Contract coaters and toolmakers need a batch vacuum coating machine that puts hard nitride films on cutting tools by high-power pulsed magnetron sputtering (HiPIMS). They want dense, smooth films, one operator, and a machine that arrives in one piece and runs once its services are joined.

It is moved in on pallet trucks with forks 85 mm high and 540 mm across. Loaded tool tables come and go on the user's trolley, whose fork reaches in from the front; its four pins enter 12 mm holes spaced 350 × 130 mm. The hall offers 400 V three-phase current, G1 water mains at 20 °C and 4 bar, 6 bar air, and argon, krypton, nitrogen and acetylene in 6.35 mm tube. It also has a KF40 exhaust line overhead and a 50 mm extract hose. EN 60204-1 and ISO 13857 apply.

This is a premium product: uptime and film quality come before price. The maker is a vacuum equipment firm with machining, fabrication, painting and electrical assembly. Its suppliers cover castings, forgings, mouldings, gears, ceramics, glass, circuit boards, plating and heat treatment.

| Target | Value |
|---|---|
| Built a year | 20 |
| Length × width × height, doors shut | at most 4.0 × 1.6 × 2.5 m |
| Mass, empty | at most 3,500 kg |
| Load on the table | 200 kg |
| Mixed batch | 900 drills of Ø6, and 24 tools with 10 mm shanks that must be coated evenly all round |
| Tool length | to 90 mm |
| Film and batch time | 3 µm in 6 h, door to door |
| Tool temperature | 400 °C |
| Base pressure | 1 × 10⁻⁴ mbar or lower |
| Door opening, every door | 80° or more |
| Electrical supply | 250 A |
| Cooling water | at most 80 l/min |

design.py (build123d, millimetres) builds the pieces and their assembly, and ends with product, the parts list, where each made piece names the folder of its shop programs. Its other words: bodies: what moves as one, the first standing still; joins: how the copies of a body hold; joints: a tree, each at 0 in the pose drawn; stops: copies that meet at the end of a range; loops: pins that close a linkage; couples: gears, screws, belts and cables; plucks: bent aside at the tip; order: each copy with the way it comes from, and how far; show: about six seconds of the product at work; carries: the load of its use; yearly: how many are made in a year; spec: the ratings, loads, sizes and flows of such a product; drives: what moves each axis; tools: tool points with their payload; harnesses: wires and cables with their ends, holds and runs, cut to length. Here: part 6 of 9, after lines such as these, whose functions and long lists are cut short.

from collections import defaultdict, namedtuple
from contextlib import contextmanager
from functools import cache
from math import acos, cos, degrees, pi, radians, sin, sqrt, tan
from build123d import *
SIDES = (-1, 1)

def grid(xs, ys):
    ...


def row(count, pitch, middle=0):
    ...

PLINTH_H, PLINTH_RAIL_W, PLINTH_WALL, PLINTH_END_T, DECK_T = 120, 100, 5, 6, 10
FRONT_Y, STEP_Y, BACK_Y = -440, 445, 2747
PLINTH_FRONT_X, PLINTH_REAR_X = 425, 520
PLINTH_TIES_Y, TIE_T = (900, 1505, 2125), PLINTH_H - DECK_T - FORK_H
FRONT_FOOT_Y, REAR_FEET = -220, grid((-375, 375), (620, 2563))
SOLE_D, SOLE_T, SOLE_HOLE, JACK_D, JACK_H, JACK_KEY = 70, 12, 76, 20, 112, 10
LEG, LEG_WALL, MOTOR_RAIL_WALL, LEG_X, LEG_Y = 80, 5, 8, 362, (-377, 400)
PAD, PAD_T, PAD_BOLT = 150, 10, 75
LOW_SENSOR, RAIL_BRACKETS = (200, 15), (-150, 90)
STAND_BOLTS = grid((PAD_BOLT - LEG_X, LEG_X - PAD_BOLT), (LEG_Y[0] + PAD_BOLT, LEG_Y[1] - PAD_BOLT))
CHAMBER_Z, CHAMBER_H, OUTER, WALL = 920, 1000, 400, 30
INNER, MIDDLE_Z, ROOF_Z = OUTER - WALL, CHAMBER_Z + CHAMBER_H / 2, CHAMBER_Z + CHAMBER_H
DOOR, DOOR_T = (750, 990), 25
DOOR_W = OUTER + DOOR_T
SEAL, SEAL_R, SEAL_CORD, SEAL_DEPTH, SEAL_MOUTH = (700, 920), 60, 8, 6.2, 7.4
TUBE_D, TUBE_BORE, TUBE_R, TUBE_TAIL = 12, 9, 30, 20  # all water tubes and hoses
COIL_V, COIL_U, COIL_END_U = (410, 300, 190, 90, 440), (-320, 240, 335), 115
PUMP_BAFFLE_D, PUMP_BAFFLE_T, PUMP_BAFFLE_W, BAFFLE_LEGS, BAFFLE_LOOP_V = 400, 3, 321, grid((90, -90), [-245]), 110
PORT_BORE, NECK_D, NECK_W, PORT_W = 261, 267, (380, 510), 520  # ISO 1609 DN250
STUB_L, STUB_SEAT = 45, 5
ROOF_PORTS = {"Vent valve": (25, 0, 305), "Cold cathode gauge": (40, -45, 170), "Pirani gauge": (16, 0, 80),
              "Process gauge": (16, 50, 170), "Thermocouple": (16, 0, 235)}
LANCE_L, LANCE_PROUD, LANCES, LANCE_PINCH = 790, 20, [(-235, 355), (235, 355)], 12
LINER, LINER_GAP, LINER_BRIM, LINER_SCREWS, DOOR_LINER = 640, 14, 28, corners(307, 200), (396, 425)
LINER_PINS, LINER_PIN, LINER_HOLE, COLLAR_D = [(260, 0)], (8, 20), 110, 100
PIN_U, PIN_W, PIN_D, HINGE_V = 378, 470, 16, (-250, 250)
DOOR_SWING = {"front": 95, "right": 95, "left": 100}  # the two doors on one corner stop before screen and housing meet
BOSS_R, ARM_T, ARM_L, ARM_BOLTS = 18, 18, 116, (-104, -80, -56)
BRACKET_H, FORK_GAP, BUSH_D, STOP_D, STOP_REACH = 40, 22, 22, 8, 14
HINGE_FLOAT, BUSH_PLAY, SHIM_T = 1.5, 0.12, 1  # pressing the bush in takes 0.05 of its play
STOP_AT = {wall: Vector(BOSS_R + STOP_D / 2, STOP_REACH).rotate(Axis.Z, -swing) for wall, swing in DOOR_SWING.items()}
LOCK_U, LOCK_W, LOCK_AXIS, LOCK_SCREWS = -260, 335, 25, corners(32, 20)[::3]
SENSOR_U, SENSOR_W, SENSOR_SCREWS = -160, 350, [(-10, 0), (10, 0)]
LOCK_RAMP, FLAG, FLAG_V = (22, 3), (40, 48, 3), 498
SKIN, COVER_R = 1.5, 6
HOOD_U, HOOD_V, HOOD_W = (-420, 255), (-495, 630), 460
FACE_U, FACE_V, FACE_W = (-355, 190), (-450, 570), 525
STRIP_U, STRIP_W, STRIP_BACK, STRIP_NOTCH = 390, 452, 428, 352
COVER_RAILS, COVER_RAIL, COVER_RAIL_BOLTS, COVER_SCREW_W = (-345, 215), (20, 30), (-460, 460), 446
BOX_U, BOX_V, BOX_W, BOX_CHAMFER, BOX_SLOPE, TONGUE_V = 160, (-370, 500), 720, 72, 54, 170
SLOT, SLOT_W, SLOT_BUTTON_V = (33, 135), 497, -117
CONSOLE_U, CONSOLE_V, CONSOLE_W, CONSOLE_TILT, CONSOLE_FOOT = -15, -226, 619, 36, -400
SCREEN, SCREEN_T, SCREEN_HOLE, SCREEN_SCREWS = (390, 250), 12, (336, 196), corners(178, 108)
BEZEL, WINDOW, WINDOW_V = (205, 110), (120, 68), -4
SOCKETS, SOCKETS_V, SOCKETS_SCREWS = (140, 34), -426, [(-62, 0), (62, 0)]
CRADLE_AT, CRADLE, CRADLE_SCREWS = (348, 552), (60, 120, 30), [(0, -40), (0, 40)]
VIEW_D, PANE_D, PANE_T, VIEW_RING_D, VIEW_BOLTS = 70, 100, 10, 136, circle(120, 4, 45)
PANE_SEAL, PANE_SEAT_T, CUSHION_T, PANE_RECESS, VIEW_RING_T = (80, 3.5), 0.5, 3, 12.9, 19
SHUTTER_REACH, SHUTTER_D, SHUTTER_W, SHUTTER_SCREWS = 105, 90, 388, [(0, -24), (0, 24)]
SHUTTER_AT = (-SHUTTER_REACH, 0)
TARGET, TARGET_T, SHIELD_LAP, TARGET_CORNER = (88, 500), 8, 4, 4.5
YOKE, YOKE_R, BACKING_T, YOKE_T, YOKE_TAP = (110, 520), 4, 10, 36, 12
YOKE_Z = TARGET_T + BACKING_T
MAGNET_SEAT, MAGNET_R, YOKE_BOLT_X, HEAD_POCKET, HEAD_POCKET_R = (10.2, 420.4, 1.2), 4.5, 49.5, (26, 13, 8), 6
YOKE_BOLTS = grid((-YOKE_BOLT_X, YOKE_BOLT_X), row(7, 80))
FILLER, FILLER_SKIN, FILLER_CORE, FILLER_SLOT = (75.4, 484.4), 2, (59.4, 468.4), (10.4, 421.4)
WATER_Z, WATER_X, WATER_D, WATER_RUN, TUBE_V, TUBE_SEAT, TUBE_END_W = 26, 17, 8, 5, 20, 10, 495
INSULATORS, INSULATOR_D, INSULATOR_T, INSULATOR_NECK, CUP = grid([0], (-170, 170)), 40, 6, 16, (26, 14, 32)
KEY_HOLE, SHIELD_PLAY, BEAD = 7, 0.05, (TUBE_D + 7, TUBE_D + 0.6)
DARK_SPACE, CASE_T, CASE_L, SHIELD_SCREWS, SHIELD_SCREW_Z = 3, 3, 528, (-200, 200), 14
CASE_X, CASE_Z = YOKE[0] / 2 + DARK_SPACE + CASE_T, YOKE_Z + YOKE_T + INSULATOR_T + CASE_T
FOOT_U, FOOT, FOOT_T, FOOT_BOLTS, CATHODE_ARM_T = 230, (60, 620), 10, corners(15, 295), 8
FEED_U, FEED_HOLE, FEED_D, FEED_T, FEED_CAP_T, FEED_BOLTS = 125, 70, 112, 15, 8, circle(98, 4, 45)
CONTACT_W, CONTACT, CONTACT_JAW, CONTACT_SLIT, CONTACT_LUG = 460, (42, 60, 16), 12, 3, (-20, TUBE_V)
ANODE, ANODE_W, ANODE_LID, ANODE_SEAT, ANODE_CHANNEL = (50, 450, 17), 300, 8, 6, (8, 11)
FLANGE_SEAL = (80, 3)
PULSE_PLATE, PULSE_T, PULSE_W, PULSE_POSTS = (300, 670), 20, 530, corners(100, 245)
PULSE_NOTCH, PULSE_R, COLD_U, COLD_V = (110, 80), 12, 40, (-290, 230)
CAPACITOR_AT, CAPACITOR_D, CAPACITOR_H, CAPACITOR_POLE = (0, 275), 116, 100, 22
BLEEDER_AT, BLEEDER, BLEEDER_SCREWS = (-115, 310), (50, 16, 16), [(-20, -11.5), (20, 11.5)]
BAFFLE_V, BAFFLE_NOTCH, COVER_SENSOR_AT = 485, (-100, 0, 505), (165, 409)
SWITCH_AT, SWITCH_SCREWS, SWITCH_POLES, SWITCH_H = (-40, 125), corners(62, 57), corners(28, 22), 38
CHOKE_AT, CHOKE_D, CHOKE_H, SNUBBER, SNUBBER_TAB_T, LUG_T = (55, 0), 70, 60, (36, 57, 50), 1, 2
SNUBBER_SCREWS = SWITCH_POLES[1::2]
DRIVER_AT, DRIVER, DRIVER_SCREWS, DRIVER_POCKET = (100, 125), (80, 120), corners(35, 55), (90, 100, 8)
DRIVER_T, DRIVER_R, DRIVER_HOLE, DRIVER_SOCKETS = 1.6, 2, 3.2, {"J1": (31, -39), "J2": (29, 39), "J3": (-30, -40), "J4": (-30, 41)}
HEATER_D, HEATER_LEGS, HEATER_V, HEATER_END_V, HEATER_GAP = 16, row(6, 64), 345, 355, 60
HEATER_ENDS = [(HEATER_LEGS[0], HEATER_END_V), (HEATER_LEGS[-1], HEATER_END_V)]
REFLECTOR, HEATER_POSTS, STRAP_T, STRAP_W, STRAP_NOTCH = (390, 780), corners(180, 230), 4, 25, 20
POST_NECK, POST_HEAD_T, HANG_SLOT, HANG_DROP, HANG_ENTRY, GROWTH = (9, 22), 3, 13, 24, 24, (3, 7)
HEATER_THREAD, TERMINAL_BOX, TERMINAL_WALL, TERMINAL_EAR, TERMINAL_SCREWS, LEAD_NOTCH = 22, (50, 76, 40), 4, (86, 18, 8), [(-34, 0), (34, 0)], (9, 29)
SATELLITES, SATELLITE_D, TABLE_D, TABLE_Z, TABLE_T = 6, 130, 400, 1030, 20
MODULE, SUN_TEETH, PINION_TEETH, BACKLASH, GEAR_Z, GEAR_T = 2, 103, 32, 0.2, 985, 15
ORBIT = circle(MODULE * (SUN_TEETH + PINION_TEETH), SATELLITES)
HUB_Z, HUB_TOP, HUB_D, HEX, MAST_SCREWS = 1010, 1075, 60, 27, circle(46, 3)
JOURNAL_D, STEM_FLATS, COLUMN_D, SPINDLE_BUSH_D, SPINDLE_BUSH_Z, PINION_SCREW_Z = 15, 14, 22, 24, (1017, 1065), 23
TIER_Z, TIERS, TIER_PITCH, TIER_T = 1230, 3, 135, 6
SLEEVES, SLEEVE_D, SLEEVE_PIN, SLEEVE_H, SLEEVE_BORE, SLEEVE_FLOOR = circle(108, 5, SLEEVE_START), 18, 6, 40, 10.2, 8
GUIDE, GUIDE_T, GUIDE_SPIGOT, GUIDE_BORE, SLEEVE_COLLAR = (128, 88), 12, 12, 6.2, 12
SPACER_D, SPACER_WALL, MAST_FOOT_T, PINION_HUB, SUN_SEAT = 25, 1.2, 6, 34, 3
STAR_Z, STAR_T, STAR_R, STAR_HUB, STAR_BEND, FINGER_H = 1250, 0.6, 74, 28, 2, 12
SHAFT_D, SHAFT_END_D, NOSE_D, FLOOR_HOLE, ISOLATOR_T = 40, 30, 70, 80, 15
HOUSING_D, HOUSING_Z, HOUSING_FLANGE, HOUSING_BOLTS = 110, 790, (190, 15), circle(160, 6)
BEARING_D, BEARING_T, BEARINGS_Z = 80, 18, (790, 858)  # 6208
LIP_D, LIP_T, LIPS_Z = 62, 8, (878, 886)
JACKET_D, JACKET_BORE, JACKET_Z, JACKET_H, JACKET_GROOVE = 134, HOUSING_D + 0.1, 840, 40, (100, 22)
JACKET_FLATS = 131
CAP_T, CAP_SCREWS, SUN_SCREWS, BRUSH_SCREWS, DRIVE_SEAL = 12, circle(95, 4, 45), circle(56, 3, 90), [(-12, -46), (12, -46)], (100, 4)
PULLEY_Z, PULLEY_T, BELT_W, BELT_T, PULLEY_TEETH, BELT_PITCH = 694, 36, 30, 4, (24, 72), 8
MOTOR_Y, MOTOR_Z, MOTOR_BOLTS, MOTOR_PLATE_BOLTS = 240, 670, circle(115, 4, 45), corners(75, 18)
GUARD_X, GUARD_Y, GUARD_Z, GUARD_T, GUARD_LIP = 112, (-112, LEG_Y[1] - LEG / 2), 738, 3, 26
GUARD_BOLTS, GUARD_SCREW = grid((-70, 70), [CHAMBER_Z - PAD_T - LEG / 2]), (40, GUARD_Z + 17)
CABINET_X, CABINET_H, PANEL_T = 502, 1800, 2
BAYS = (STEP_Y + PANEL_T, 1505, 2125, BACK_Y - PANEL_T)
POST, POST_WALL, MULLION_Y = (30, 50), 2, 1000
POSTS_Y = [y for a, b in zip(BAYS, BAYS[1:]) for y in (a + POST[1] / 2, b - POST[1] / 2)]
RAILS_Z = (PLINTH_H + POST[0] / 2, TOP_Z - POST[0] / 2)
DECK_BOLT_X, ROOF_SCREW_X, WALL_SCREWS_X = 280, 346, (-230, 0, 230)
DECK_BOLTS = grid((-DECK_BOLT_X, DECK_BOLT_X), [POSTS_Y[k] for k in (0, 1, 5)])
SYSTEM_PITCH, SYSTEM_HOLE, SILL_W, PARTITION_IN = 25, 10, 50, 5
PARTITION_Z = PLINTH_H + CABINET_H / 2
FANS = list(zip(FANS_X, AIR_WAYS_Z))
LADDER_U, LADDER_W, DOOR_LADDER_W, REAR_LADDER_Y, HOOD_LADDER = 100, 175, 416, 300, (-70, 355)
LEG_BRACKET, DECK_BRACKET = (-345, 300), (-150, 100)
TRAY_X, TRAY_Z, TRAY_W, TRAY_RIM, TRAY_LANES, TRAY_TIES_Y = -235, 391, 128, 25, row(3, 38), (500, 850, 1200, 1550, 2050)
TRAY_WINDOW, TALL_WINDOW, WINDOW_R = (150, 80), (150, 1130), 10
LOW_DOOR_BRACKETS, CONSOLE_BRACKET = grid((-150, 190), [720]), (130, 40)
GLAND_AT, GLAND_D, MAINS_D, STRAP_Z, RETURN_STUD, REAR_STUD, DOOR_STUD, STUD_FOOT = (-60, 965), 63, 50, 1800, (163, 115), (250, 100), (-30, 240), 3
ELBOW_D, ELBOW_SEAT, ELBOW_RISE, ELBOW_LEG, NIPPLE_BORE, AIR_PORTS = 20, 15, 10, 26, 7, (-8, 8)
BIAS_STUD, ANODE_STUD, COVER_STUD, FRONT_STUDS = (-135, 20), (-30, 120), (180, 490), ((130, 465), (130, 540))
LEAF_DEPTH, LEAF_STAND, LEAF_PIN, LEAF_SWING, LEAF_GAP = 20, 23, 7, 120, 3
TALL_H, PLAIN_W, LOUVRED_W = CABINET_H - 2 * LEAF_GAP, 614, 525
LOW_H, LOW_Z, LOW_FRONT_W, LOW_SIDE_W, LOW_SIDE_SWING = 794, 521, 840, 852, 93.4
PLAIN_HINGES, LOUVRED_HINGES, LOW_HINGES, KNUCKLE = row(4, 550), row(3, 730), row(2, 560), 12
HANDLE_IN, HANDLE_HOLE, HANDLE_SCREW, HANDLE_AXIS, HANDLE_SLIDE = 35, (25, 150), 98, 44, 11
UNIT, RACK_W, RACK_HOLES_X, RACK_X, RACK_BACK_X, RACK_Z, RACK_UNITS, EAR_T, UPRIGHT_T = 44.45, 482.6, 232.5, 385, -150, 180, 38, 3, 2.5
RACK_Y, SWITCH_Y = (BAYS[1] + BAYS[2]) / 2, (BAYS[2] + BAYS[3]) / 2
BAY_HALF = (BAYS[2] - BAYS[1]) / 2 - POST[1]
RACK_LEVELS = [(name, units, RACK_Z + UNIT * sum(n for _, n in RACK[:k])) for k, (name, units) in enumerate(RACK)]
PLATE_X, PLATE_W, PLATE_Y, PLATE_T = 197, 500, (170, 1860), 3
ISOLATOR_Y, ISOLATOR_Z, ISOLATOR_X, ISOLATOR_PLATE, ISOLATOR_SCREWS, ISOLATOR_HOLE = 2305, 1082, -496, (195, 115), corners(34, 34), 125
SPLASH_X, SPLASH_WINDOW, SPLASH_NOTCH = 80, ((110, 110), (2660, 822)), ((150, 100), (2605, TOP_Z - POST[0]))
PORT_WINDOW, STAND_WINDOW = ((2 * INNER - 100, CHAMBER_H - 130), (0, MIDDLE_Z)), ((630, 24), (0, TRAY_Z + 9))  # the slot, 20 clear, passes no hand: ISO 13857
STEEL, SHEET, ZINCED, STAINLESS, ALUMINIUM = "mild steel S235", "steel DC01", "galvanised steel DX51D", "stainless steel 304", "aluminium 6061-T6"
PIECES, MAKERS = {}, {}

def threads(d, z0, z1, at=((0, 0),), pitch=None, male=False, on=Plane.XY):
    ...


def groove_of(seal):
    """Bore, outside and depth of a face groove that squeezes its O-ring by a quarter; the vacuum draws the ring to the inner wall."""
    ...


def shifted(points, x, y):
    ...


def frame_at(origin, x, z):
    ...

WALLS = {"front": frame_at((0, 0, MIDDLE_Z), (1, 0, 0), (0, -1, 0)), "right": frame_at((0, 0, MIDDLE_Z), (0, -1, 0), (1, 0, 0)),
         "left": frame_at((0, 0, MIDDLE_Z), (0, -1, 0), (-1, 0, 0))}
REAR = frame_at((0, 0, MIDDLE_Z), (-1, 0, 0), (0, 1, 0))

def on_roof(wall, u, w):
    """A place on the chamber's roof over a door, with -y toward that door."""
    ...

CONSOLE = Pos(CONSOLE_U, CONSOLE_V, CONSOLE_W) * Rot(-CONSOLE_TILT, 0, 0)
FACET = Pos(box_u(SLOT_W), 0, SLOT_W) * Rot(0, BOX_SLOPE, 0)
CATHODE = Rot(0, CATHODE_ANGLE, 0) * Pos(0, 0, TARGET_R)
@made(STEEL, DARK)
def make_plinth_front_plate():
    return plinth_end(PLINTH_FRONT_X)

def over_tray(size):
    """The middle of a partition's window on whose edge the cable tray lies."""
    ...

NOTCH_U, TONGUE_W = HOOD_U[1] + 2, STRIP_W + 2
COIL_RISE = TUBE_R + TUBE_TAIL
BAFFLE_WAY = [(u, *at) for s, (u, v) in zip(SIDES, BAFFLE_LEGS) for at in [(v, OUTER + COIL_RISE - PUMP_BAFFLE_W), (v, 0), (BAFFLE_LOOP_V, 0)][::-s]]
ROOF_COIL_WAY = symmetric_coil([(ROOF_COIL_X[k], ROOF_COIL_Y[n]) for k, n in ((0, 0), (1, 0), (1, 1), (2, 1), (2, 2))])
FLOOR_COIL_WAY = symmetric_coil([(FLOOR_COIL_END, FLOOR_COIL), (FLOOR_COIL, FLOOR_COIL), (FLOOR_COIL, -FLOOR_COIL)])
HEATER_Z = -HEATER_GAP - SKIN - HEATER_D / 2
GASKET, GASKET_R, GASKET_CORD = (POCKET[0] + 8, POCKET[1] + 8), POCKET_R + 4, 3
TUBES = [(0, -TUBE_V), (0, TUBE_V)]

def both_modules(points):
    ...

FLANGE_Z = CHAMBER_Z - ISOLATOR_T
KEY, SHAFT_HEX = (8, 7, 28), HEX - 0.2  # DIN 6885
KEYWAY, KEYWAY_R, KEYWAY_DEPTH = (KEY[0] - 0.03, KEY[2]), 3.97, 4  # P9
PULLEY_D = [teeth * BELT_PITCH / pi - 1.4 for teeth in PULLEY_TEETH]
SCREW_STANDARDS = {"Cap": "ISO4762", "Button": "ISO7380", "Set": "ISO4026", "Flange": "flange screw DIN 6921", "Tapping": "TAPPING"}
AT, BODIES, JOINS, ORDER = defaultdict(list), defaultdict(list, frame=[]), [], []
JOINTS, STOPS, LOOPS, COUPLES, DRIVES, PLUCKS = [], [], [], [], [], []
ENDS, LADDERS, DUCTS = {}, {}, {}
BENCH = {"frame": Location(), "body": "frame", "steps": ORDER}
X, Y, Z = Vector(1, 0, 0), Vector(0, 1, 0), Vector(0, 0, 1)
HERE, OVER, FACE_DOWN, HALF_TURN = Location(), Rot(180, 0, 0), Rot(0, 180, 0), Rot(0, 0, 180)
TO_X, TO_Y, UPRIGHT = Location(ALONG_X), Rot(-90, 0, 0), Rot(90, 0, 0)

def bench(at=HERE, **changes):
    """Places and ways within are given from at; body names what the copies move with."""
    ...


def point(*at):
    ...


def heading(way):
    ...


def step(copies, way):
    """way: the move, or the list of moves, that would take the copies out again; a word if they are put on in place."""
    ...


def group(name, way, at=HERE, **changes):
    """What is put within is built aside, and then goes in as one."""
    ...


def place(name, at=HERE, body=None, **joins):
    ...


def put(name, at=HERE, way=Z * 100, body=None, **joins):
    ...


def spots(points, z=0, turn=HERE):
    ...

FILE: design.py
def screws(kind, d, length, points, z, turn=HERE, travel=None, then=()):
    size = f"{d}x{length}" if kind == "Tapping" else f"M{d}x{length}"
    name = f"{kind} screw {size}"
    PIECES[name] = {"bought": f"{SCREW_STANDARDS[kind]} {size}", "finish": "zinc steel" if kind == "Tapping" else "stainless steel"}
    if kind == "Flange":
        PIECES[name].update(material=STAINLESS, threads=threads(d, 0, -length, male=True))
    way = (turn * Pos(0, 0, travel or length + 4)).position
    return put(name, spots(points, z, turn), [way, *then] if then else way)


def dowels(d, length, at, way, press):
    PIECES[f"Dowel {d}x{length}"] = {"bought": f"ISO2338 {d}x{length}"}
    return put(f"Dowel {d}x{length}", at, way, press=press)


def o_rings(seal, at, way=Z * 30):
    name = f"O ring {seal[0]}x{seal[1]}"
    PIECES[name] = {"bought": f"ORING {seal[0]}x{seal[1]}", "material": "rubber FKM"}
    return put(name, at, way)


def joint(name, on, at, axis, span=None, kind="hinge", **more):
    JOINTS.append({"name": name, "type": kind, "on": on, "moves": name, "at": point(*at), "axis": heading(axis), **({"range": span} if span else {}), **more})


def stop(name, at, *between):
    STOPS.append({"joint": name, "at": at, "between": between})


def panel_part(name, at, t):
    copy = put(name, at, (at * Pos(0, 0, 60)).position - at.position)
    put("Ring nut", at * Pos(0, 0, -t), (at * Pos(0, 0, -40)).position - at.position)
    return copy


def port(name, copy, at, out, by="fitting", **more):
    """Where a hose or cable ends."""
    ENDS[name] = {"on": copy, "by": by, "at": point(*at), "out": heading(out), **more}


def hose_elbow(name, tube, at, toward):
    """On a tube's end; toward is the way in which the hose leaves."""
    with bench(frame_at(at.position, toward, (at * Pos(Z)).position - at.position)):
        port(name, put("Hose elbow", way=Z * 20, crimp=tube), (ELBOW_LEG, 0, ELBOW_RISE), X)


def coil_elbows(wall, coil, w, inlet):
    """The water enters below, so that it drives the air out."""
    up = heading(Y)[2]
    for end, s, toward in (("in", -up, inlet), ("out", up, Y * -up)):
        hose_elbow(f"{wall} coil {end}", coil, Pos(COIL_END_U, s * COIL_V[0], w + TUBE_D / 2 + COIL_RISE), toward)


def weld_ladder(name, piece, at, along, up, base):
    with bench(frame_at(at, along, along.cross(up))):
        LADDERS[name] = put(piece, way=Y * 50, weld=base), BENCH["frame"]


def earth_stud(name, at, out, base):
    stud, lug = ("Main earth stud", "ring M10") if name == "frame earth" else ("Earth stud", "ring M6")
    with bench(at):
        port(name, put(stud, way=Z * 30, weld=base), (0, 0, STUD_FOOT), out, lug, row=heading(Z))


def door_sensor(door, at, screw=("Cap", 5, 30)):
    """Looks along -y at its door."""
    with bench(at):
        sensor = put("Door sensor", way=Z * 40)
        screws(*screw, SENSOR_SCREWS, 20)
        port(f"{door} sensor", sensor, (0, 14, 10), Y, "lead", row=heading(X))


def fit_feet(places, z, base):
    put("Foot boss", spots(places, z), Z * -(z + 20), weld=base)
    put("Levelling foot", spots(places), Z * -(JACK_H + 20))


def build_plinth():
    start, under = FRONT_Y + PLINTH_END_T, PLINTH_H - DECK_T
    step_plate = put("Plinth end plate", Pos(0, STEP_Y + PLINTH_END_T) * UPRIGHT)
    long_rails = put("Plinth long rail", spots(grid(row(2, 2 * PLINTH_REAR_X - PLINTH_RAIL_W), [STEP_Y + PLINTH_END_T]), PLINTH_H / 2, TO_Y), Z * 150, weld=step_plate)
    ties = put("Plinth tie", spots(grid([PLINTH_RAIL_W - PLINTH_REAR_X], PLINTH_TIES_Y), under - TIE_T / 2, TO_X), Z * 150, weld=long_rails)
    put("Plinth end plate", Pos(0, BACK_Y) * UPRIGHT, Y * 50, weld=long_rails)
    with group("rear deck", Z * 150):
        fit_feet(REAR_FEET, under, put("Rear deck", Pos(0, 0, under), weld=long_rails + ties))
    rails = []
    for side, x in zip(("left", "right"), row(2, 2 * PLINTH_FRONT_X - PLINTH_RAIL_W)):
        with group(f"{side} front rail", Z * 150):
            rails.append(put("Plinth front rail", Pos(x, start, PLINTH_H / 2) * TO_Y, weld=step_plate))
            fit_feet([(x, FRONT_FOOT_Y)], PLINTH_H - PLINTH_WALL, rails[-1])
    middle = put("Plinth middle rail", Pos(0, start, under - PLINTH_RAIL_W / 2) * TO_Y, Z * 150, weld=step_plate)
    put("Plinth front plate", Pos(0, start) * UPRIGHT, Y * -50, weld=[*rails, middle])
    deck = put("Front deck", Pos(0, 0, under), weld=[*rails, middle])
    weld_ladder("deck", "Tie bracket", (*DECK_BRACKET, PLINTH_H), -Y, Z, deck)


def tall_door(side, y, toward):
    return frame_at((side * (CABINET_X + LEAF_STAND), y, PLINTH_H + CABINET_H / 2), (0, toward, 0), (side, 0, 0))


# Each sheet door: joint, piece, place, width, hinges
LOW_DOORS = [("lower front door", "Lower front door", frame_at((-LOW_FRONT_W / 2, FRONT_Y, LOW_Z), (1, 0, 0), (0, -1, 0)), LOW_FRONT_W, LOW_HINGES),
             *[(f"lower {name} door", "Lower side door", frame_at((s * PLINTH_FRONT_X, -FRONT_Y, LOW_Z), (0, -1, 0), (s, 0, 0)), LOW_SIDE_W, LOW_HINGES)
               for s, name in zip(SIDES, ("left", "right"))]]
TALL_DOORS = {s: [(f"{name} pump leaf", f"{name.title()} louvred leaf", tall_door(s, BAYS[0] + 1, 1), LOUVRED_W, LOUVRED_HINGES),
                  (f"{name} pump door", f"{name.title()} louvred door", tall_door(s, BAYS[1] - LEAF_GAP, -1), LOUVRED_W, LOUVRED_HINGES),
                  (f"{name} rack door", "Cabinet door", tall_door(s, BAYS[2] - LEAF_GAP, -1), PLAIN_W, PLAIN_HINGES),
                  (*last, tall_door(s, BAYS[3] - LEAF_GAP, -1), PLAIN_W, PLAIN_HINGES)]
              for s, name, last in ((-1, "left", ("switchgear door", "Switchgear door")), (1, "right", ("media door", "Cabinet door")))}
DOOR_FITTINGS, ROOF_STUBS, POLE_SCREWS = {}, {}, []
STRAPPED = {"right rack door": (1, 3), "media door": (1, 5), "left rack door": (-1, 3), "switchgear door": (-1, 5)}
PARTITIONS = ("Fan partition", "Partition")
FRAME_STUDS = [("frame earth", (-1, 4), ISOLATOR_Z + 250), *[(f"{door} post", post, STRAP_Z) for door, post in STRAPPED.items()]]


def hinge_at(y):
    return Pos(LEAF_PIN, y, -LEAF_PIN) * UPRIGHT


def hand():
    return "Left" if heading(Y)[2] > 0 else "Right"


def handle_at(width):
    """The handle hangs down."""
    return Pos(width - HANDLE_IN, 0) * (HERE if heading(Y)[2] > 0 else HALF_TURN)


def weld_door_fittings(door, hinge_post, lock_post):
    name, piece, at, width, hinges = door
    with bench(at):
        leaves = put(f"{hand()} frame leaf", [hinge_at(y) for y in hinges], Z * 40, weld=hinge_post)
        if name.endswith("leaf"):
            keeper = put("Door catch", Pos(width - 60, heading(Y)[2] * (CABINET_H / 2 - 16)), Z * 40, weld=lock_post)
        else:
            keeper = put("Keeper", handle_at(width) * Pos(0, HANDLE_AXIS), Z * 40, weld=lock_post)
    DOOR_FITTINGS[name] = leaves[0], keeper


def build_stand():
    top, feet = CHAMBER_Z - PAD_T, [(-LEG_X, LEG_Y[0]), (LEG_X, LEG_Y[0]), (LEG_X, LEG_Y[1]), (-LEG_X, LEG_Y[1])]
    with group("stand", Z * 100):
        legs = put("Stand leg", spots(feet, PLINTH_H))
        for y, pair in zip(LEG_Y, (legs[:2], legs[2:])):
            put("Stand cross rail", Pos(LEG / 2 - LEG_X, y, top - LEG / 2) * TO_X, weld=pair)
        for s, pair in zip(SIDES, (legs[::3], legs[1:3])):
            put("Stand side rail", Pos(s * LEG_X, LEG_Y[0] + LEG / 2, top - LEG / 2) * TO_Y, weld=pair)
        put("Motor rail", Pos(LEG / 2 - LEG_X, LEG_Y[1], MOTOR_Z - LEG / 2) * TO_X, Y * 100, weld=legs[2:])
        for k, (foot, leg) in enumerate(zip(feet, legs)):
            put("Stand pad", Pos(*foot, top) * Rot(0, 0, 90 * k), Z * 30, weld=leg)
        for door, hinge_leg, lock_leg in zip(LOW_DOORS, (0, 3, 2), (1, 0, 1)):
            weld_door_fittings(door, legs[hinge_leg], legs[lock_leg])
        weld_ladder("leg", "Tie bracket", (LEG / 2 - LEG_X, *LEG_BRACKET), Z, X, legs[0])
        for k, x in enumerate(RAIL_BRACKETS, 1):
            weld_ladder(f"rail {k}", "Tie bracket", (x, LEG_Y[0] + LEG / 2, top - LEG + 20), X, Y, "Stand cross rail-1")
    JOINS.extend([leg, f"Plinth front rail-{1 if x < 0 else 2}", "weld"] for leg, (x, y) in zip(legs, feet))
    along, inward = LOW_SENSOR
    door_sensor("lower front door", frame_at((along, LEG_Y[0] + inward, top - LEG), -X, -Z))
    for s, door in zip(SIDES, LOW_DOORS[1:]):
        door_sensor(door[0], frame_at((s * (LEG_X - inward), -along, top - LEG), Y * -s, -Z))


def bay_face(x, y, side):
    return frame_at((x, y, 0), (0, side, 0), (side, 0, 0))


RACK_FACE, SWITCH_FACE, MEDIA_FACE = bay_face(RACK_X, RACK_Y, 1), bay_face(-PLATE_X, SWITCH_Y, -1), bay_face(PLATE_X, SWITCH_Y, 1)
ISOLATOR_FACE = bay_face(ISOLATOR_X, ISOLATOR_Y, -1) * Pos(0, ISOLATOR_Z)


def build_cabinet_frame():
    x = CABINET_X - POST[0] / 2
    with group("cabinet frame", Z * 100):
        posts, rails = {}, {}
        for k, y in enumerate(POSTS_Y):
            for s in SIDES:
                posts[s, k] = put("Cabinet post", Pos(s * x, y, PLINTH_H), Y * 60, weld=[rails[s, k - 1, z] for z in RAILS_Z] if k % 2 else [posts[s, k - 1]] if k else [])
                if s < 0:
                    crossing = put("Cabinet cross rail", [Pos(POST[0] - CABINET_X, y, z) * TO_X for z in RAILS_Z], Y * 60, weld=posts[s, k])
            JOINS.extend([posts[1, k], rail, "weld"] for rail in crossing)
            if k in (2, 4):
                put(PARTITIONS[k // 4], Pos(0, y - POST[1] / 2 + PARTITION_IN, PARTITION_Z) * UPRIGHT, Y * 60, weld=[posts[s, k] for s in SIDES])
            if k % 2 == 0:
                for s, z in grid(SIDES, RAILS_Z):
                    rails[s, k, z] = put("Cabinet rail" if k else "Pump bay rail", Pos(s * x, y + POST[1] / 2, z) * TO_Y, Y * 60, weld=posts[s, k])
        put("Rack floor", Pos(0, RACK_Y, PLINTH_H + 4), [Z * 100, X * 1000], weld=["Cabinet cross rail-5", "Cabinet cross rail-7"])
        for s in SIDES:
            mullion = put("Mullion", Pos(s * x, MULLION_Y, PLINTH_H + POST[0]) * (HERE if s > 0 else HALF_TURN), X * s * 60, weld=[rails[s, 0, z] for z in RAILS_Z])
            for door, hinge_post, lock_post in zip(TALL_DOORS[s], (0, 1, 3, 5), (rails[s, 0, RAILS_Z[1]], mullion, posts[s, 2], posts[s, 4])):
                weld_door_fittings(door, posts[s, hinge_post], lock_post)
            for (k, y), (z, up) in grid(((2, RACK_Y), (4, SWITCH_Y)), list(zip(RAILS_Z, (1, -1)))):
                put("Punched sill", frame_at((s * (CABINET_X - POST[0]), y, z + up * POST[0] / 2), (s, 0, 0), (0, 0, up)), [Z * up * 60, X * s * 150], weld=rails[s, k, z])
        for name, (s, k), z in FRAME_STUDS:
            earth_stud(name, frame_at((s * (CABINET_X - POST[0]), POSTS_Y[k], z), Z, X * -s), -X, posts[s, k])
        uprights = []
        for face, k, side in ((RACK_FACE, 2, 1), (bay_face(RACK_BACK_X, RACK_Y, -1), 2, -1), (SWITCH_FACE, 4, -1), (MEDIA_FACE, 4, 1)):
            for n, s in enumerate(SIDES):
                uprights.append(put("Rack upright", face * Pos(0, RACK_Z + RACK_UNITS * UNIT / 2) * (HERE if s == side else HALF_TURN), [Y * s * -60, Z * CABINET_H],
                                    weld=[f"Cabinet cross rail-{2 * (k + n) + end}" for end in (1, 2)]))
        for n, s in enumerate(SIDES):
            put("Slide rail", [frame_at(((RACK_X + RACK_BACK_X) / 2, RACK_Y + s * (BAY_HALF - UPRIGHT_T), z + 1), (0, s, 0), (0, 0, -1)) for _, units, z in RACK_LEVELS[:-1] if units > 1][::2],
                [Y * s * -80, X * 700], weld=[uprights[n], uprights[n + 2]])
        put("Splash wall", Pos(SPLASH_X, 0) * TO_X, Y * 700, weld=[f"Cabinet cross rail-{k}" for k in range(9, 13)])
        put("Isolator bracket", ISOLATOR_FACE, X * -60, weld=posts[-1, 4])
        put("Cable tray", Pos(TRAY_X, 0, TRAY_Z) * FACE_DOWN, [Z * 5, Y * -1800], weld=[f"{name}-1" for name in PARTITIONS])
    screws("Cap", 8, 10, DECK_BOLTS, PLINTH_H + POST_WALL, travel=50)
    with bench(Pos(0, BAYS[0]) * UPRIGHT):
        put("Cabinet front wall", way=[Z * 2, Y * CHAMBER_Z])
        screws("Tapping", 4.8, 13, grid(WALL_SCREWS_X, RAILS_Z), PANEL_T)
        put("Port edging", Pos(*PORT_WINDOW[1]), Z * 30)
        put("Stand edging", Pos(*STAND_WINDOW[1]), Z * 30)
    with bench(AT["Fan partition"][0]):
        put("Cabinet fan", spots(FANS, PANEL_T), Z * 200, snap="Fan partition-1")
    with bench(AT["Splash wall"][0]):
        put("Splash edging", Pos(*SPLASH_WINDOW[1]), Z * 30)
    with bench(AT["Partition"][0]):
        put("Partition edging", Pos(*over_tray(TALL_WINDOW)), [Z * 200, X * -450], glue="Partition-1")


def fit_heater(thickness, sheet):
    """On a wall's inner face, z outward."""
    posts = put("Heater post", spots(HEATER_POSTS, 0, OVER), Z * -30)
    put(sheet, Pos(0, 0, -HEATER_GAP), [Y * HANG_DROP, Z * -800], rests=posts[1::2])
    put("Heater", way=Z * -900)
    put("Heater nut", spots(HEATER_ENDS, thickness), Z * 40)
    for k, (u, v) in enumerate(HEATER_POSTS[:2]):
        put("Heater strap", Pos(0, v, HEATER_Z - HEATER_D / 2), [Y * HANG_DROP, Z * -800], rests=posts[k::2])


def cover_heater_terminals():
    for name, face in (("rear", REAR * Pos(0, 0, OUTER)), ("front", WALLS["front"] * Pos(0, 0, DOOR_W))):
        for s, at in zip(SIDES, HEATER_ENDS):
            with bench(face * Pos(*at), body="frame" if name == "rear" else "front door"):
                put("Terminal box", way=[Z * 200, X * s * 600])
                screws("Cap", 5, 16, TERMINAL_SCREWS, TERMINAL_EAR[2], travel=200, then=[X * s * 600])


def build_chamber():
    with group("chamber", [Z * 5, Y * -130, Z * 80, Y * -900]):
        floor = put("Chamber floor", Pos(0, 0, CHAMBER_Z))
        put("Liner pin", spots(both_modules(LINER_PINS), CHAMBER_Z + WALL), weld=floor)
        walls = {}
        for name, frame in {**WALLS, "rear": REAR}.items():
            with bench(frame):
                walls[name] = put("Chamber rear wall" if name == "rear" else "Door frame", Pos(0, 0, INNER), weld=floor)
        roof = put("Chamber roof", Pos(0, 0, ROOF_Z), weld=list(walls.values()))
        round_about = ["right", "rear", "left", "front", "right"]
        posts = [put("Corner post", Rot(0, 0, 90 * k) * Pos(INNER, INNER, CHAMBER_Z), Vector(50, 50).rotate(Axis.Z, 90 * k), weld=[walls[n] for n in round_about[k:k + 2]]) for k in range(4)]
        for name, (size, x, y) in ROOF_PORTS.items():
            ROOF_STUBS[name] = put(f"KF{size} stub", Pos(x, y, ROOF_Z - STUB_SEAT + STUB_L) * OVER, weld=roof)
        put("Gas lance", [Pos(*at, ROOF_Z + LANCE_PROUD) * Rot(0, 0, -30 * s) for s, at in zip(SIDES, LANCES)], [Z * -90, Y * -800], weld=roof)
        for name in WALLS:
            weld_ladder(f"{name} roof", "Tie ladder", on_roof(name, LADDER_U, LADDER_W).position, X if name == "front" else -Y, Z, roof)
        for s, name in zip(SIDES, ("left", "right")):
            weld_ladder(f"{name} rear", "Tie ladder", (s * LADDER_W, REAR_LADDER_Y, ROOF_Z), -Y, Z, roof)
        with bench(REAR):
            coil = put("Rear coil", Pos(0, 0, OUTER + TUBE_D / 2), weld=walls["rear"])
            earth_stud("chamber earth", Pos(*REAR_STUD, OUTER), -Y, walls["rear"])
            neck = put("Pump neck", Pos(0, 0, NECK_W[0]), weld=walls["rear"])
            put("Pump flange", Pos(0, 0, PORT_W), weld=neck)
        for name, piece, post in (("front", "Double hinge bracket", posts[3]), ("left", "Single hinge bracket", posts[2])):
            with bench(WALLS[name]):
                put(piece, spots(grid([OUTER], HINGE_V), OUTER, UPRIGHT), Vector(50, 0, 50), weld=post)
        with bench(REAR):
            coil_elbows("rear", coil, OUTER, -X)
            with bench(Pos(0, 0, PUMP_BAFFLE_W + TUBE_D / 2)):
                with group("pump baffle", Z * -900):
                    coil = put("Baffle coil", braze=put("Pump baffle", Pos(0, 0, -TUBE_D / 2)), weld=walls["rear"])
                for end, spot, toward in (("out", BAFFLE_WAY[0], X - Y), ("in", BAFFLE_WAY[-1], -Y)):
                    hose_elbow(f"baffle {end}", coil, Pos(*spot), toward)
        with bench(REAR * Pos(0, 0, INNER)):
            fit_heater(WALL, "Rear reflector")
        for name, plate, at, way, towards in (("roof", roof, Pos(0, 0, ROOF_Z), ROOF_COIL_WAY, (Y, Y)), ("floor", floor, frame_at((0, 0, CHAMBER_Z), Y, -Z), FLOOR_COIL_WAY[::-1], (Y, X))):
            with bench(at * Pos(0, 0, TUBE_D / 2)):
                coil = put(f"{name.title()} coil", way=Z * 150, weld=plate)
                for end, spot, toward in zip(("in", "out"), (way[0], way[-1]), towards):
                    hose_elbow(f"{name} coil {end}", coil, Pos(*spot), toward)
        earth_stud("bias return", Pos(*BIAS_STUD, CHAMBER_Z) * OVER, Y, floor)
    screws("Cap", 12, 25, STAND_BOLTS, CHAMBER_Z - PAD_T, OVER, 120, [Y * -900])
    put("Roof liner", Pos(0, 0, ROOF_Z - WALL) * OVER, [Z * -50, Y * -800])
    screws("Button", 6, 12, LINER_SCREWS, ROOF_Z - WALL - SKIN, OVER, 60, [Y * -800])
    put("Floor liner", [Pos(0, 0, CHAMBER_Z + WALL) * turn for turn in (HERE, HALF_TURN)], [Z * 50, Y * -800], rests=floor)


def build_table_drive():
    below = [Z * -260, Y * -700]
    with group("rotary feedthrough", below):
        housing = put("Bearing housing", Pos(0, 0, HOUSING_Z))
        put("Water jacket", Pos(0, 0, JACKET_Z), Z * -80, weld=housing)
        for z in LIPS_Z[::-1]:
            put("Shaft seal", Pos(0, 0, z), Z * -130, press=housing)
        with group("shaft", Z * -300):
            shaft = put("Table shaft", Pos(0, 0, PULLEY_Z), body="table")
            for z, way in zip(BEARINGS_Z, (-120, 220)):
                step([place("Bearing inner ring", Pos(0, 0, z), "table", press=shaft), place("Bearing outer ring", Pos(0, 0, z), press=housing)], Z * way)
        put("Bearing cap", Pos(0, 0, HOUSING_Z), Z * -100)
        screws("Cap", 6, 20, CAP_SCREWS, HOUSING_Z - CAP_T, OVER)
        put("Bias brush", Pos(0, 0, HOUSING_Z - CAP_T), Y * -50)
        screws("Cap", 5, 30, BRUSH_SCREWS, HOUSING_Z - CAP_T - 22, OVER)
        o_rings(DRIVE_SEAL, Pos(0, 0, FLANGE_Z + DRIVE_SEAL[1] / 4), Z * 180)
        put("Bias isolator", Pos(0, 0, FLANGE_Z), Z * 180)
        o_rings(DRIVE_SEAL, Pos(0, 0, CHAMBER_Z - DRIVE_SEAL[1] / 4), Z * 180)
    put("Bolt sleeve", spots(HOUSING_BOLTS, FLANGE_Z - HOUSING_FLANGE[1], OVER), below)
    screws("Flange", 8, 50, HOUSING_BOLTS, FLANGE_Z - HOUSING_FLANGE[1] - 5, OVER, 260, below[1:])
    for end, turn in (("in", HALF_TURN), ("out", HERE)):
        with bench(turn * Pos(JACKET_FLATS / 2, 0, JACKET_Z) * TO_X):
            port(f"jacket {end}", put("Hose stud", way=[Z * 20, Y * -60, Z * 600]), (0, 0, ELBOW_LEG), Z)
    put("Belt cover", Pos(0, 0, GUARD_Z) * FACE_DOWN, [Z * -80, Y * -20, X * 900])
    screws("Button", 5, 10, [(x, GUARD_Y[1] - GUARD_T) for x, z in GUARD_BOLTS], GUARD_BOLTS[0][1], UPRIGHT, 40, [Z * -70, X * 900])
    with bench(Pos(0, 0, PULLEY_Z), body="table"):
        put("Shaft key", Pos(SHAFT_END_D / 2 - KEYWAY_DEPTH, 0, PULLEY_T / 2), X * 30, press=shaft)
        put("Table pulley", way=Z * -50)
        screws("Set", 6, 10, [(SHAFT_END_D / 2 - KEYWAY_DEPTH + KEY[1] + 10, 0)], PULLEY_T / 2, TO_X, PULLEY_D[1] / 2)
    with group("gear motor", [Z * 2, X * 200, Y * -1000], Pos(0, MOTOR_Y, MOTOR_Z)):
        motor = [place("Motor case"), place("Motor shaft", body="motor")]
        step(motor, Z)
        put("Motor plate")
        screws("Cap", 8, 20, MOTOR_BOLTS, PAD_T)
        with bench(Pos(0, 0, PULLEY_Z - MOTOR_Z), body="motor"):
            put("Motor pulley")
            screws("Set", 6, 10, [(22.5, 0)], PULLEY_T / 2, TO_X, PULLEY_D[0] / 2)
    screws("Cap", 8, 20, shifted(MOTOR_PLATE_BOLTS, 0, LEG_Y[1]), MOTOR_Z + PAD_T, travel=100, then=[X * 210, Y * -1000])
    put("Belt", Pos(0, 0, PULLEY_Z + (PULLEY_T - BELT_W) / 2), "wound")
    put("Belt pan", Pos(0, 0, MOTOR_Z + PAD_T) * FACE_DOWN, Y * -900)
    for s in SIDES:
        screws("Button", 3, 5, [(s * (GUARD_X + SKIN), GUARD_SCREW[0])], GUARD_SCREW[1], Rot(0, 90 * s, 0))
    joint("table", "frame", (0, 0, BEARINGS_Z[1]), Z)
    joint("motor", "frame", (0, MOTOR_Y, MOTOR_Z), Z)
    COUPLES.append({"follows": "motor", "drive": "table", "between": ["Motor pulley-1", "Table pulley-1"], "belt": "Belt-1"})
    DRIVES.append({"joint": "table", "by": motor, "rated": 170, "peak": 250, "speed": 30, "brake": False})


def build_table():
    out = [Z * 130, Y * -800]
    put("Nose collar", Pos(0, 0, CHAMBER_Z + WALL), out, rests="Chamber floor-1")
    sun = put("Sun gear", Pos(0, 0, GEAR_Z), out)
    screws("Cap", 5, 25, SUN_SCREWS, GEAR_Z + GEAR_T, travel=130, then=out[1:])
    with group("table", out, body="table"):
        hub = put("Table hub", Pos(0, 0, HUB_Z), rests="Table shaft-1")
        plate = put("Table plate", Pos(0, 0, TABLE_Z), weld=hub)
        put("Spindle bush", spots(ORBIT, TABLE_Z + TABLE_T), rests=plate)
        with group("mast", Z * 100, Pos(0, 0, HUB_TOP)):
            put("Finger mast", weld=put("Mast foot"))
        screws("Cap", 5, 16, MAST_SCREWS, HUB_TOP + MAST_FOOT_T)
        for k, at in enumerate(ORBIT):
            name, turn = f"satellite {k + 1}", 360 * k / SATELLITES
            with bench(Pos(*at) * Rot(0, 0, turn + (turn * SUN_TEETH + 180) % 360 / PINION_TEETH), body=name):
                with bench(Pos(0, 0, GEAR_Z)):
                    put("Spindle")
                    pinion = put("Pinion", way=Z * -50)
                    screws("Set", 6, 10, [(JOURNAL_D / 2 - 1 + 10, 0)], PINION_SCREW_Z, TO_X)
                for tier in range(TIERS):
                    z = TIER_Z + tier * TIER_PITCH + TIER_T
                    holder = put("Drill magazine" if k % 3 else "Tool plate", Pos(0, 0, z - TIER_T), Z * 350)
                    if k % 3 == 0:
                        guide = put("Sleeve guide", Pos(0, 0, z), Z * 350, rests=holder)
                        sleeves = put("Tool sleeve", spots(SLEEVES, z + GUIDE_T), Z * 30, rests=guide)
                        PLUCKS.extend([f"Finger star-{tier + 1}", sleeve] for sleeve in sleeves)
                    put("Tier spacer" if tier < TIERS - 1 else "Spindle nut", Pos(0, 0, z), Z * 350)
                joint(name, "table", (0, 0, TABLE_Z), Z)
                COUPLES.append({"follows": name, "drive": "table", "ratio": SUN_TEETH / PINION_TEETH, "between": [pinion, sun], "planet": True})
        for tier in range(TIERS):
            z = STAR_Z + tier * TIER_PITCH
            put("Finger star", Pos(0, 0, z), Z * 350)
            put("Mast spacer" if tier < TIERS - 1 else "Spindle nut", Pos(0, 0, z + STAR_T), Z * 350)


def build_cathode(name):
    """On a side door, at +u."""
    with group(name, Z * -250):
        foot = put("Cathode foot", Pos(FOOT_U, 0, OUTER))
        arms = put("Cathode arm", spots(grid([FOOT_U], row(2, CASE_L + CATHODE_ARM_T)), OUTER - FOOT_T, UPRIGHT), Z * -50, weld=foot)
        with bench(CATHODE):
            put("Cathode case", way=Z * -100, weld=arms)
            put("Cathode insulator", spots(INSULATORS, CASE_Z - CASE_T, OVER), Z * -80)
            with group(name + " body", Z * -250):
                yoke = put("Yoke", Pos(0, 0, YOKE_Z))
                ends = [CATHODE.inverse() * Pos(FEED_U, v, TUBE_END_W) for u, v in TUBES]
                tubes = put("Cathode tube", ends, X * -30, braze=yoke)
                put("Tube beads", ends, "threaded")
                put("Outer magnet", Pos(0, 0, YOKE_Z + FILLER_SKIN), Z * -40, magnet=yoke)
                put("Centre magnet", Pos(0, 0, YOKE_Z + FILLER_SKIN + MAGNET_SEAT[2]), Z * -40, magnet=yoke)
                put("Pocket filler", Pos(0, 0, YOKE_Z), Z * -40)
                put("Cathode gasket", Pos(0, 0, YOKE_Z + GASKET_CORD / 4), Z * -40)
                with group(name + " target", Z * -40):
                    put("Target", way=Z * -40, solder=put("Backing plate", Pos(0, 0, TARGET_T)))
                put("Clamp frame", way=Z * -40)
                screws("Cap", 6, 45, YOKE_BOLTS, YOKE_Z + YOKE_T - HEAD_POCKET[2])
            put("Insulator cup", spots(INSULATORS, CASE_Z), Z * 20)
            screws("Cap", 8, 25, INSULATORS, CASE_Z + INSULATOR_T, travel=55)
            put("Shield frame", Pos(0, 0, -DARK_SPACE) * OVER, Z * -40)
            for s, v in zip(SIDES, SHIELD_SCREWS):
                screws("Button", 3, 5, [(s * (CASE_X + SHIELD_PLAY + SKIN), v)], SHIELD_SCREW_Z, Rot(0, 90 * s, 0))
    screws("Cap", 8, 20, shifted(FOOT_BOLTS[2:], FOOT_U, 0), OUTER - FOOT_T, OVER)
    fit_feedthrough(name, FEED_U, tubes)


def fit_feedthrough(name, u, tubes):
    up = heading(Y)[2]
    with bench(Pos(u, 0, DOOR_W)):
        o_rings(FLANGE_SEAL, Pos(0, 0, -FLANGE_SEAL[1] / 4), Z * 100)
        put("Feedthrough insulator", way=Z * 120)
        o_rings((TUBE_D, 2.5), spots(TUBES, FEED_T - 1.95), Z * 80)
        put("Feedthrough cap", Pos(0, 0, FEED_T))
        screws("Flange", 6, 35, FEED_BOLTS, FEED_T + FEED_CAP_T)
        with bench(Pos(0, 0, CONTACT_W - DOOR_W) * HALF_TURN):
            port(name, put("Contact block", clamp=tubes), (*CONTACT_LUG, CONTACT[2]), Y, "ring M8", row=heading(Z))
            screws("Flange", 8, 12, [CONTACT_LUG], CONTACT[2])
            screws("Cap", 6, 25, [(CONTACT_JAW, 0)], CONTACT[2] / 2, TO_X)
        for tube, (x, v) in zip(tubes, TUBES):
            hose_elbow(f"{name} {'upper' if v * up > 0 else 'lower'}", tube, Pos(x, v, TUBE_END_W - DOOR_W), Y * up - X if u else Y * v)


def fit_pulse_module():
    put("Capacitor", Pos(*CAPACITOR_AT))
    put("Bleeder", Pos(*BLEEDER_AT))
    screws("Cap", 3, 8, shifted(BLEEDER_SCREWS, *BLEEDER_AT), 2)
    put("Pulse switch", Pos(*SWITCH_AT))
    screws("Cap", 6, 16, shifted(SWITCH_SCREWS, *SWITCH_AT), 5)
    put("Snubber", Pos(*SWITCH_AT, SWITCH_H))
    POLE_SCREWS.append(screws("Cap", 8, 16, shifted(SNUBBER_SCREWS, *SWITCH_AT), SWITCH_H + SNUBBER_TAB_T))
    put("Choke", Pos(*CHOKE_AT))
    with bench(Pos(*DRIVER_AT)):
        put("Driver board")
        screws("Cap", 3, 8, DRIVER_SCREWS, DRIVER_T)

def fit_side_door(wall, plate):
    put("Feedthrough shield", Pos(0, 0, OUTER), Z * -50, weld=plate)
    if wall == "right":
        earth_stud("anode return", Pos(ANODE_STUD[0], -ANODE_STUD[1], DOOR_W), -Y, plate)
        with group("anode", Z * -250, Pos(0, 0, ANODE_W)):
            lid = put("Anode lid", Pos(0, 0, ANODE[2]), braze=put("Anode"))
            tubes = put("Anode tube", spots(TUBES, ANODE[2] + ANODE_LID - ANODE_SEAT), braze=lid)
            put("Anode spacer", spots(TUBES, ANODE[2] + ANODE_LID), Z * 200)
        fit_feedthrough("anode", 0, tubes)
    else:
        o_rings(FLANGE_SEAL, Pos(0, 0, DOOR_W - FLANGE_SEAL[1] / 4))
        put("Blank flange", Pos(0, 0, DOOR_W))
        screws("Cap", 6, 25, FEED_BOLTS, DOOR_W + FEED_T)
    for name, turn in (("front", HERE), ("rear", HALF_TURN)):
        with bench(turn):
            build_cathode(f"{wall} {name} cathode")
    for s, turn in zip(SIDES, (OVER, FACE_DOWN)):
        put("Door liner", Pos(0, 0, OUTER - FOOT_T) * turn, Y * s * 500)
    screws("Cap", 8, 20, both_modules(shifted(FOOT_BOLTS[:2], FOOT_U, 0)), OUTER - FOOT_T - SKIN, OVER)
    put("Pulse post", spots(PULSE_POSTS, DOOR_W))
    upright = HERE if heading(Y)[2] > 0 else HALF_TURN
    door_sensor(f"{wall} cover", Pos(COVER_SENSOR_AT[0], heading(Y)[2] * COVER_SENSOR_AT[1], DOOR_W) * upright * HALF_TURN)
    with group(f"{wall} cold plate", Z * 150, Pos(0, 0, PULSE_W) * upright):
        tube = put("Cold plate tube", Pos(0, 0, TUBE_D / 2), Z * -30, glue=put("Pulse plate"))  # bedded in filled epoxy
        for end, s in zip(("out", "in"), SIDES):
            hose_elbow(f"{wall} cold plate {end}", tube, Pos(s * COLD_U, COLD_V[0], TUBE_D / 2 - COIL_RISE) * OVER, Y * s)
    screws("Cap", 6, 35, PULSE_POSTS, PULSE_W + PULSE_T)
    for turn in (HERE, HALF_TURN):
        with bench(Pos(0, 0, PULSE_W + PULSE_T) * turn):
            fit_pulse_module()


def fit_front_door():
    o_rings(PANE_SEAL, Pos(0, 0, DOOR_W - groove_of(FLANGE_SEAL)[2] + PANE_SEAL[1] / 2))
    put("Glass seat", Pos(0, 0, DOOR_W))
    put("Sight glass", Pos(0, 0, DOOR_W + PANE_SEAT_T))
    put("Glass cushion", Pos(0, 0, DOOR_W + PANE_SEAT_T + PANE_T))
    put("Viewport ring", Pos(0, 0, DOOR_W))
    screws("Cap", 6, 30, VIEW_BOLTS, DOOR_W + VIEW_RING_T)
    with bench(Pos(*SHUTTER_AT) * Rot(0, 0, -90)):
        drive = [place("Shutter drive", Pos(0, 0, DOOR_W)), place("Shutter shaft", Pos(0, 0, SHUTTER_W), "shutter")]
        step(drive, Z * 80)
        screws("Cap", 6, 16, SHUTTER_SCREWS, DOOR_W + 6)
        for end, z in zip("AB", AIR_PORTS):
            port(f"shutter {end}", drive[0], (-26, 0, DOOR_W + 45 + z), -X)
        with bench(body="shutter"):
            put("Shutter", Pos(0, 0, SHUTTER_W), Z * -30)
            screws("Cap", 4, 10, [(0, 0)], SHUTTER_W - SKIN, OVER)
        joint("shutter", "front door", (0, 0, DOOR_W), Z, [0, 90])
        DRIVES.append({"joint": "shutter", "by": drive, "rated": 0.8, "peak": 1, "speed": 180, "brake": False})
    with bench(Pos(0, 0, OUTER)):
        fit_heater(DOOR_T, "Reflector")


def build_front_cover():
    cover = put("Front hood")
    put("Front hinge strip", way=X * 50, weld=cover)
    put("Console", weld=cover)
    earth_stud("front cover earth", Pos(*FRONT_STUDS[1], FACE_W - SKIN) * OVER, -X, cover)
    put("Window bezel", Pos(CONSOLE_U, WINDOW_V, FACE_W), glue=cover)
    put("Window pane", Pos(CONSOLE_U, WINDOW_V, FACE_W - SKIN), Z * -120, glue=cover)
    with bench(CONSOLE):
        step([place("Screen case"), place("Screen glass", glue="Screen case-1")], Z * 80)
        screws("Tapping", 4.2, 13, SCREEN_SCREWS, 6)
    with bench(Pos(CONSOLE_U, SOCKETS_V, FACE_W)):
        put("Socket panel")
        screws("Button", 4, 5, SOCKETS_SCREWS, -SKIN, OVER)
    with bench(Pos(*CRADLE_AT, STRIP_W)):
        cradle = put("Cradle")
        screws("Button", 4, 8, CRADLE_SCREWS, -SKIN, OVER)
        put("Hand terminal", Pos(0, 0, CRADLE[2]), [Y * 40, Z * 50], rests=cradle)


def build_side_cover(wall):
    cover = put(f"{wall.title()} hood")
    put("Right hinge strip" if wall == "right" else "Hinge strip", way=X * 50, weld=cover)
    up = heading(Y)[2]
    baffle = put("Hood baffle", Pos(0, up * BAFFLE_V) * UPRIGHT, Z * -120, weld=cover)
    earth_stud(f"{wall} cover earth", frame_at((COVER_STUD[0], up * (BAFFLE_V + SKIN / 2), COVER_STUD[1]), X, Y * up), -X, baffle)
    with group(f"{wall} housing", Z * 150):
        housing = put(f"{wall.title()} housing")
        put("Housing ledge", spots(grid([NOTCH_U], row(2, 2 * TONGUE_V - SKIN)), TONGUE_W, UPRIGHT), Z * -150, weld=housing)
        with bench(FACET):
            put("Slot pane", Pos(0, 0, -SKIN), Z * -60, glue=housing)
            with bench(Pos(0, up * SLOT_BUTTON_V)):
                port(f"{wall} door button", panel_part("Push button", HERE, SKIN), (0, up * 7, -30), Y * up, "lead")
    JOINS.append([housing, cover, "weld"])


def build_chamber_door(wall):
    name, upright = f"{wall} door", wall != "right"
    brackets = [f"{'Single' if wall == 'left' else 'Double'} hinge bracket-{k}" for k in ((1, 2) if upright else (2, 1))]
    with bench(WALLS[wall]):
        stops = [dowels(STOP_D, BRACKET_H, Pos(PIN_U + STOP_AT[wall].X, v - BRACKET_H / 2, PIN_W + STOP_AT[wall].Y) * TO_Y, Y * 50, bracket) for v, bracket in zip(HINGE_V, brackets)]
        with group(name, [Z * 10, X * -BOSS_R, Z * 400], body=name):
            plate = put("Front door plate" if wall == "front" else "Side door plate", Pos(0, 0, OUTER))
            coil = put("Cooling coil", Pos(0, 0, DOOR_W + TUBE_D / 2), weld=plate)
            up = Y if upright else -Y
            weld_ladder(name, "Tie ladder", Vector(LADDER_U, 0, DOOR_LADDER_W) + up * DOOR[1] / 2, -X, up, plate)
            weld_ladder(f"{wall} hood", "Tie bracket", Vector(HOOD_LADDER[0], 0, DOOR_W) + up * HOOD_LADDER[1], -up, Z, plate)
            put("Sensor flag", Pos(SENSOR_U, up.Y * FLAG_V, DOOR_W), weld=plate)
            earth_stud(f"{name} earth", Pos(DOOR_STUD[0], up.Y * DOOR_STUD[1], DOOR_W), up, plate)
            if wall == "front":
                weld_ladder("console", "Tie bracket", (*CONSOLE_BRACKET, DOOR_W), -up, Z, plate)
                earth_stud(f"{name} edge", Pos(*FRONT_STUDS[0], DOOR_W), -X, plate)
            else:
                for k, turn in enumerate((HERE, HALF_TURN), 1):
                    earth_stud(f"{name} stud {k}", turn * Pos(*RETURN_STUD, DOOR_W), Y, plate)
                earth_stud(f"{name} edge", frame_at((COVER_STUD[0], up.Y * DOOR[1] / 2, OUTER + DOOR_T / 2), Z, up), X, plate)
            coil_elbows(wall, coil, DOOR_W, -X)
            fit_front_door() if wall == "front" else fit_side_door(wall, plate)
            put("Door seal", Pos(0, 0, OUTER + SEAL_DEPTH - SEAL_CORD / 2), Z * -300)
            for v in HINGE_V:
                put("Hinge shim", Pos(PIN_U, v, DOOR_W))
                arm = put("Hinge arm", Pos(PIN_U, v, PIN_W) * UPRIGHT)
                put("Hinge bush", Pos(PIN_U, v, PIN_W - HINGE_FLOAT / 2) * (UPRIGHT if upright else TO_Y), up * -30, press=arm)  # the door stands on its flange
                screws("Cap", 8, 30, [(PIN_U + u, v) for u in ARM_BOLTS], PIN_W - BOSS_R - 9)
            put("Cover rail", spots(grid(COVER_RAILS, [0]), DOOR_W, HERE if upright else HALF_TURN))
            screws("Cap", 6, 40, grid(COVER_RAILS, COVER_RAIL_BOLTS), DOOR_W + COVER_RAIL[1])
        for v, bracket in zip(HINGE_V, brackets):
            dowels(PIN_D, BRACKET_H, Pos(PIN_U, v - BRACKET_H / 2, PIN_W) * TO_Y, Y * 50, bracket)
        joint(name, "frame", (PIN_U, 0, PIN_W), Y, [0, DOOR_SWING[wall]], after={f"{wall} lock": 90})
        stop(name, 0, plate, f"Door frame-{list(WALLS).index(wall) + 1}")
        stop(name, DOOR_SWING[wall], arm, stops[1])
    with bench(on_roof(wall, LOCK_U, LOCK_W)):
        lock = [place("Lock case"), place("Lock arm", Pos(0, 0, LOCK_AXIS), f"{wall} lock")]
        step(lock, Z * 100)
        screws("Cap", 6, 20, LOCK_SCREWS, 10)
        for end, x in zip("AB", AIR_PORTS):
            port(f"{wall} lock {end}", lock[0], (x, 56, LOCK_AXIS), Y)
        joint(f"{wall} lock", "frame", (0, 0, LOCK_AXIS), Y, [0, 90])
        DRIVES.append({"joint": f"{wall} lock", "by": lock, "rated": 4, "peak": 5, "speed": 180, "brake": False})
    door_sensor(name, on_roof(wall, SENSOR_U, SENSOR_W))


def fit_cover(wall):
    with bench(WALLS[wall], body=f"{wall} door"):
        with group(f"{wall} cover", Z * 400):
            build_front_cover() if wall == "front" else build_side_cover(wall)
        for v in HOOD_V:
            v *= heading(Y)[2]
            screws("Button", 5, 10, grid(COVER_RAILS, [v]), COVER_SCREW_W, TO_Y if v > 0 else UPRIGHT)

def kf_ring(size, z, way=Z * 30):
    PIECES[f"KF ring {size}"] = {"bought": f"centring ring KF{size} with FKM O-ring", "finish": "stainless steel", "grams": size // 2}
    put(f"KF ring {size}", Pos(0, 0, z), way)
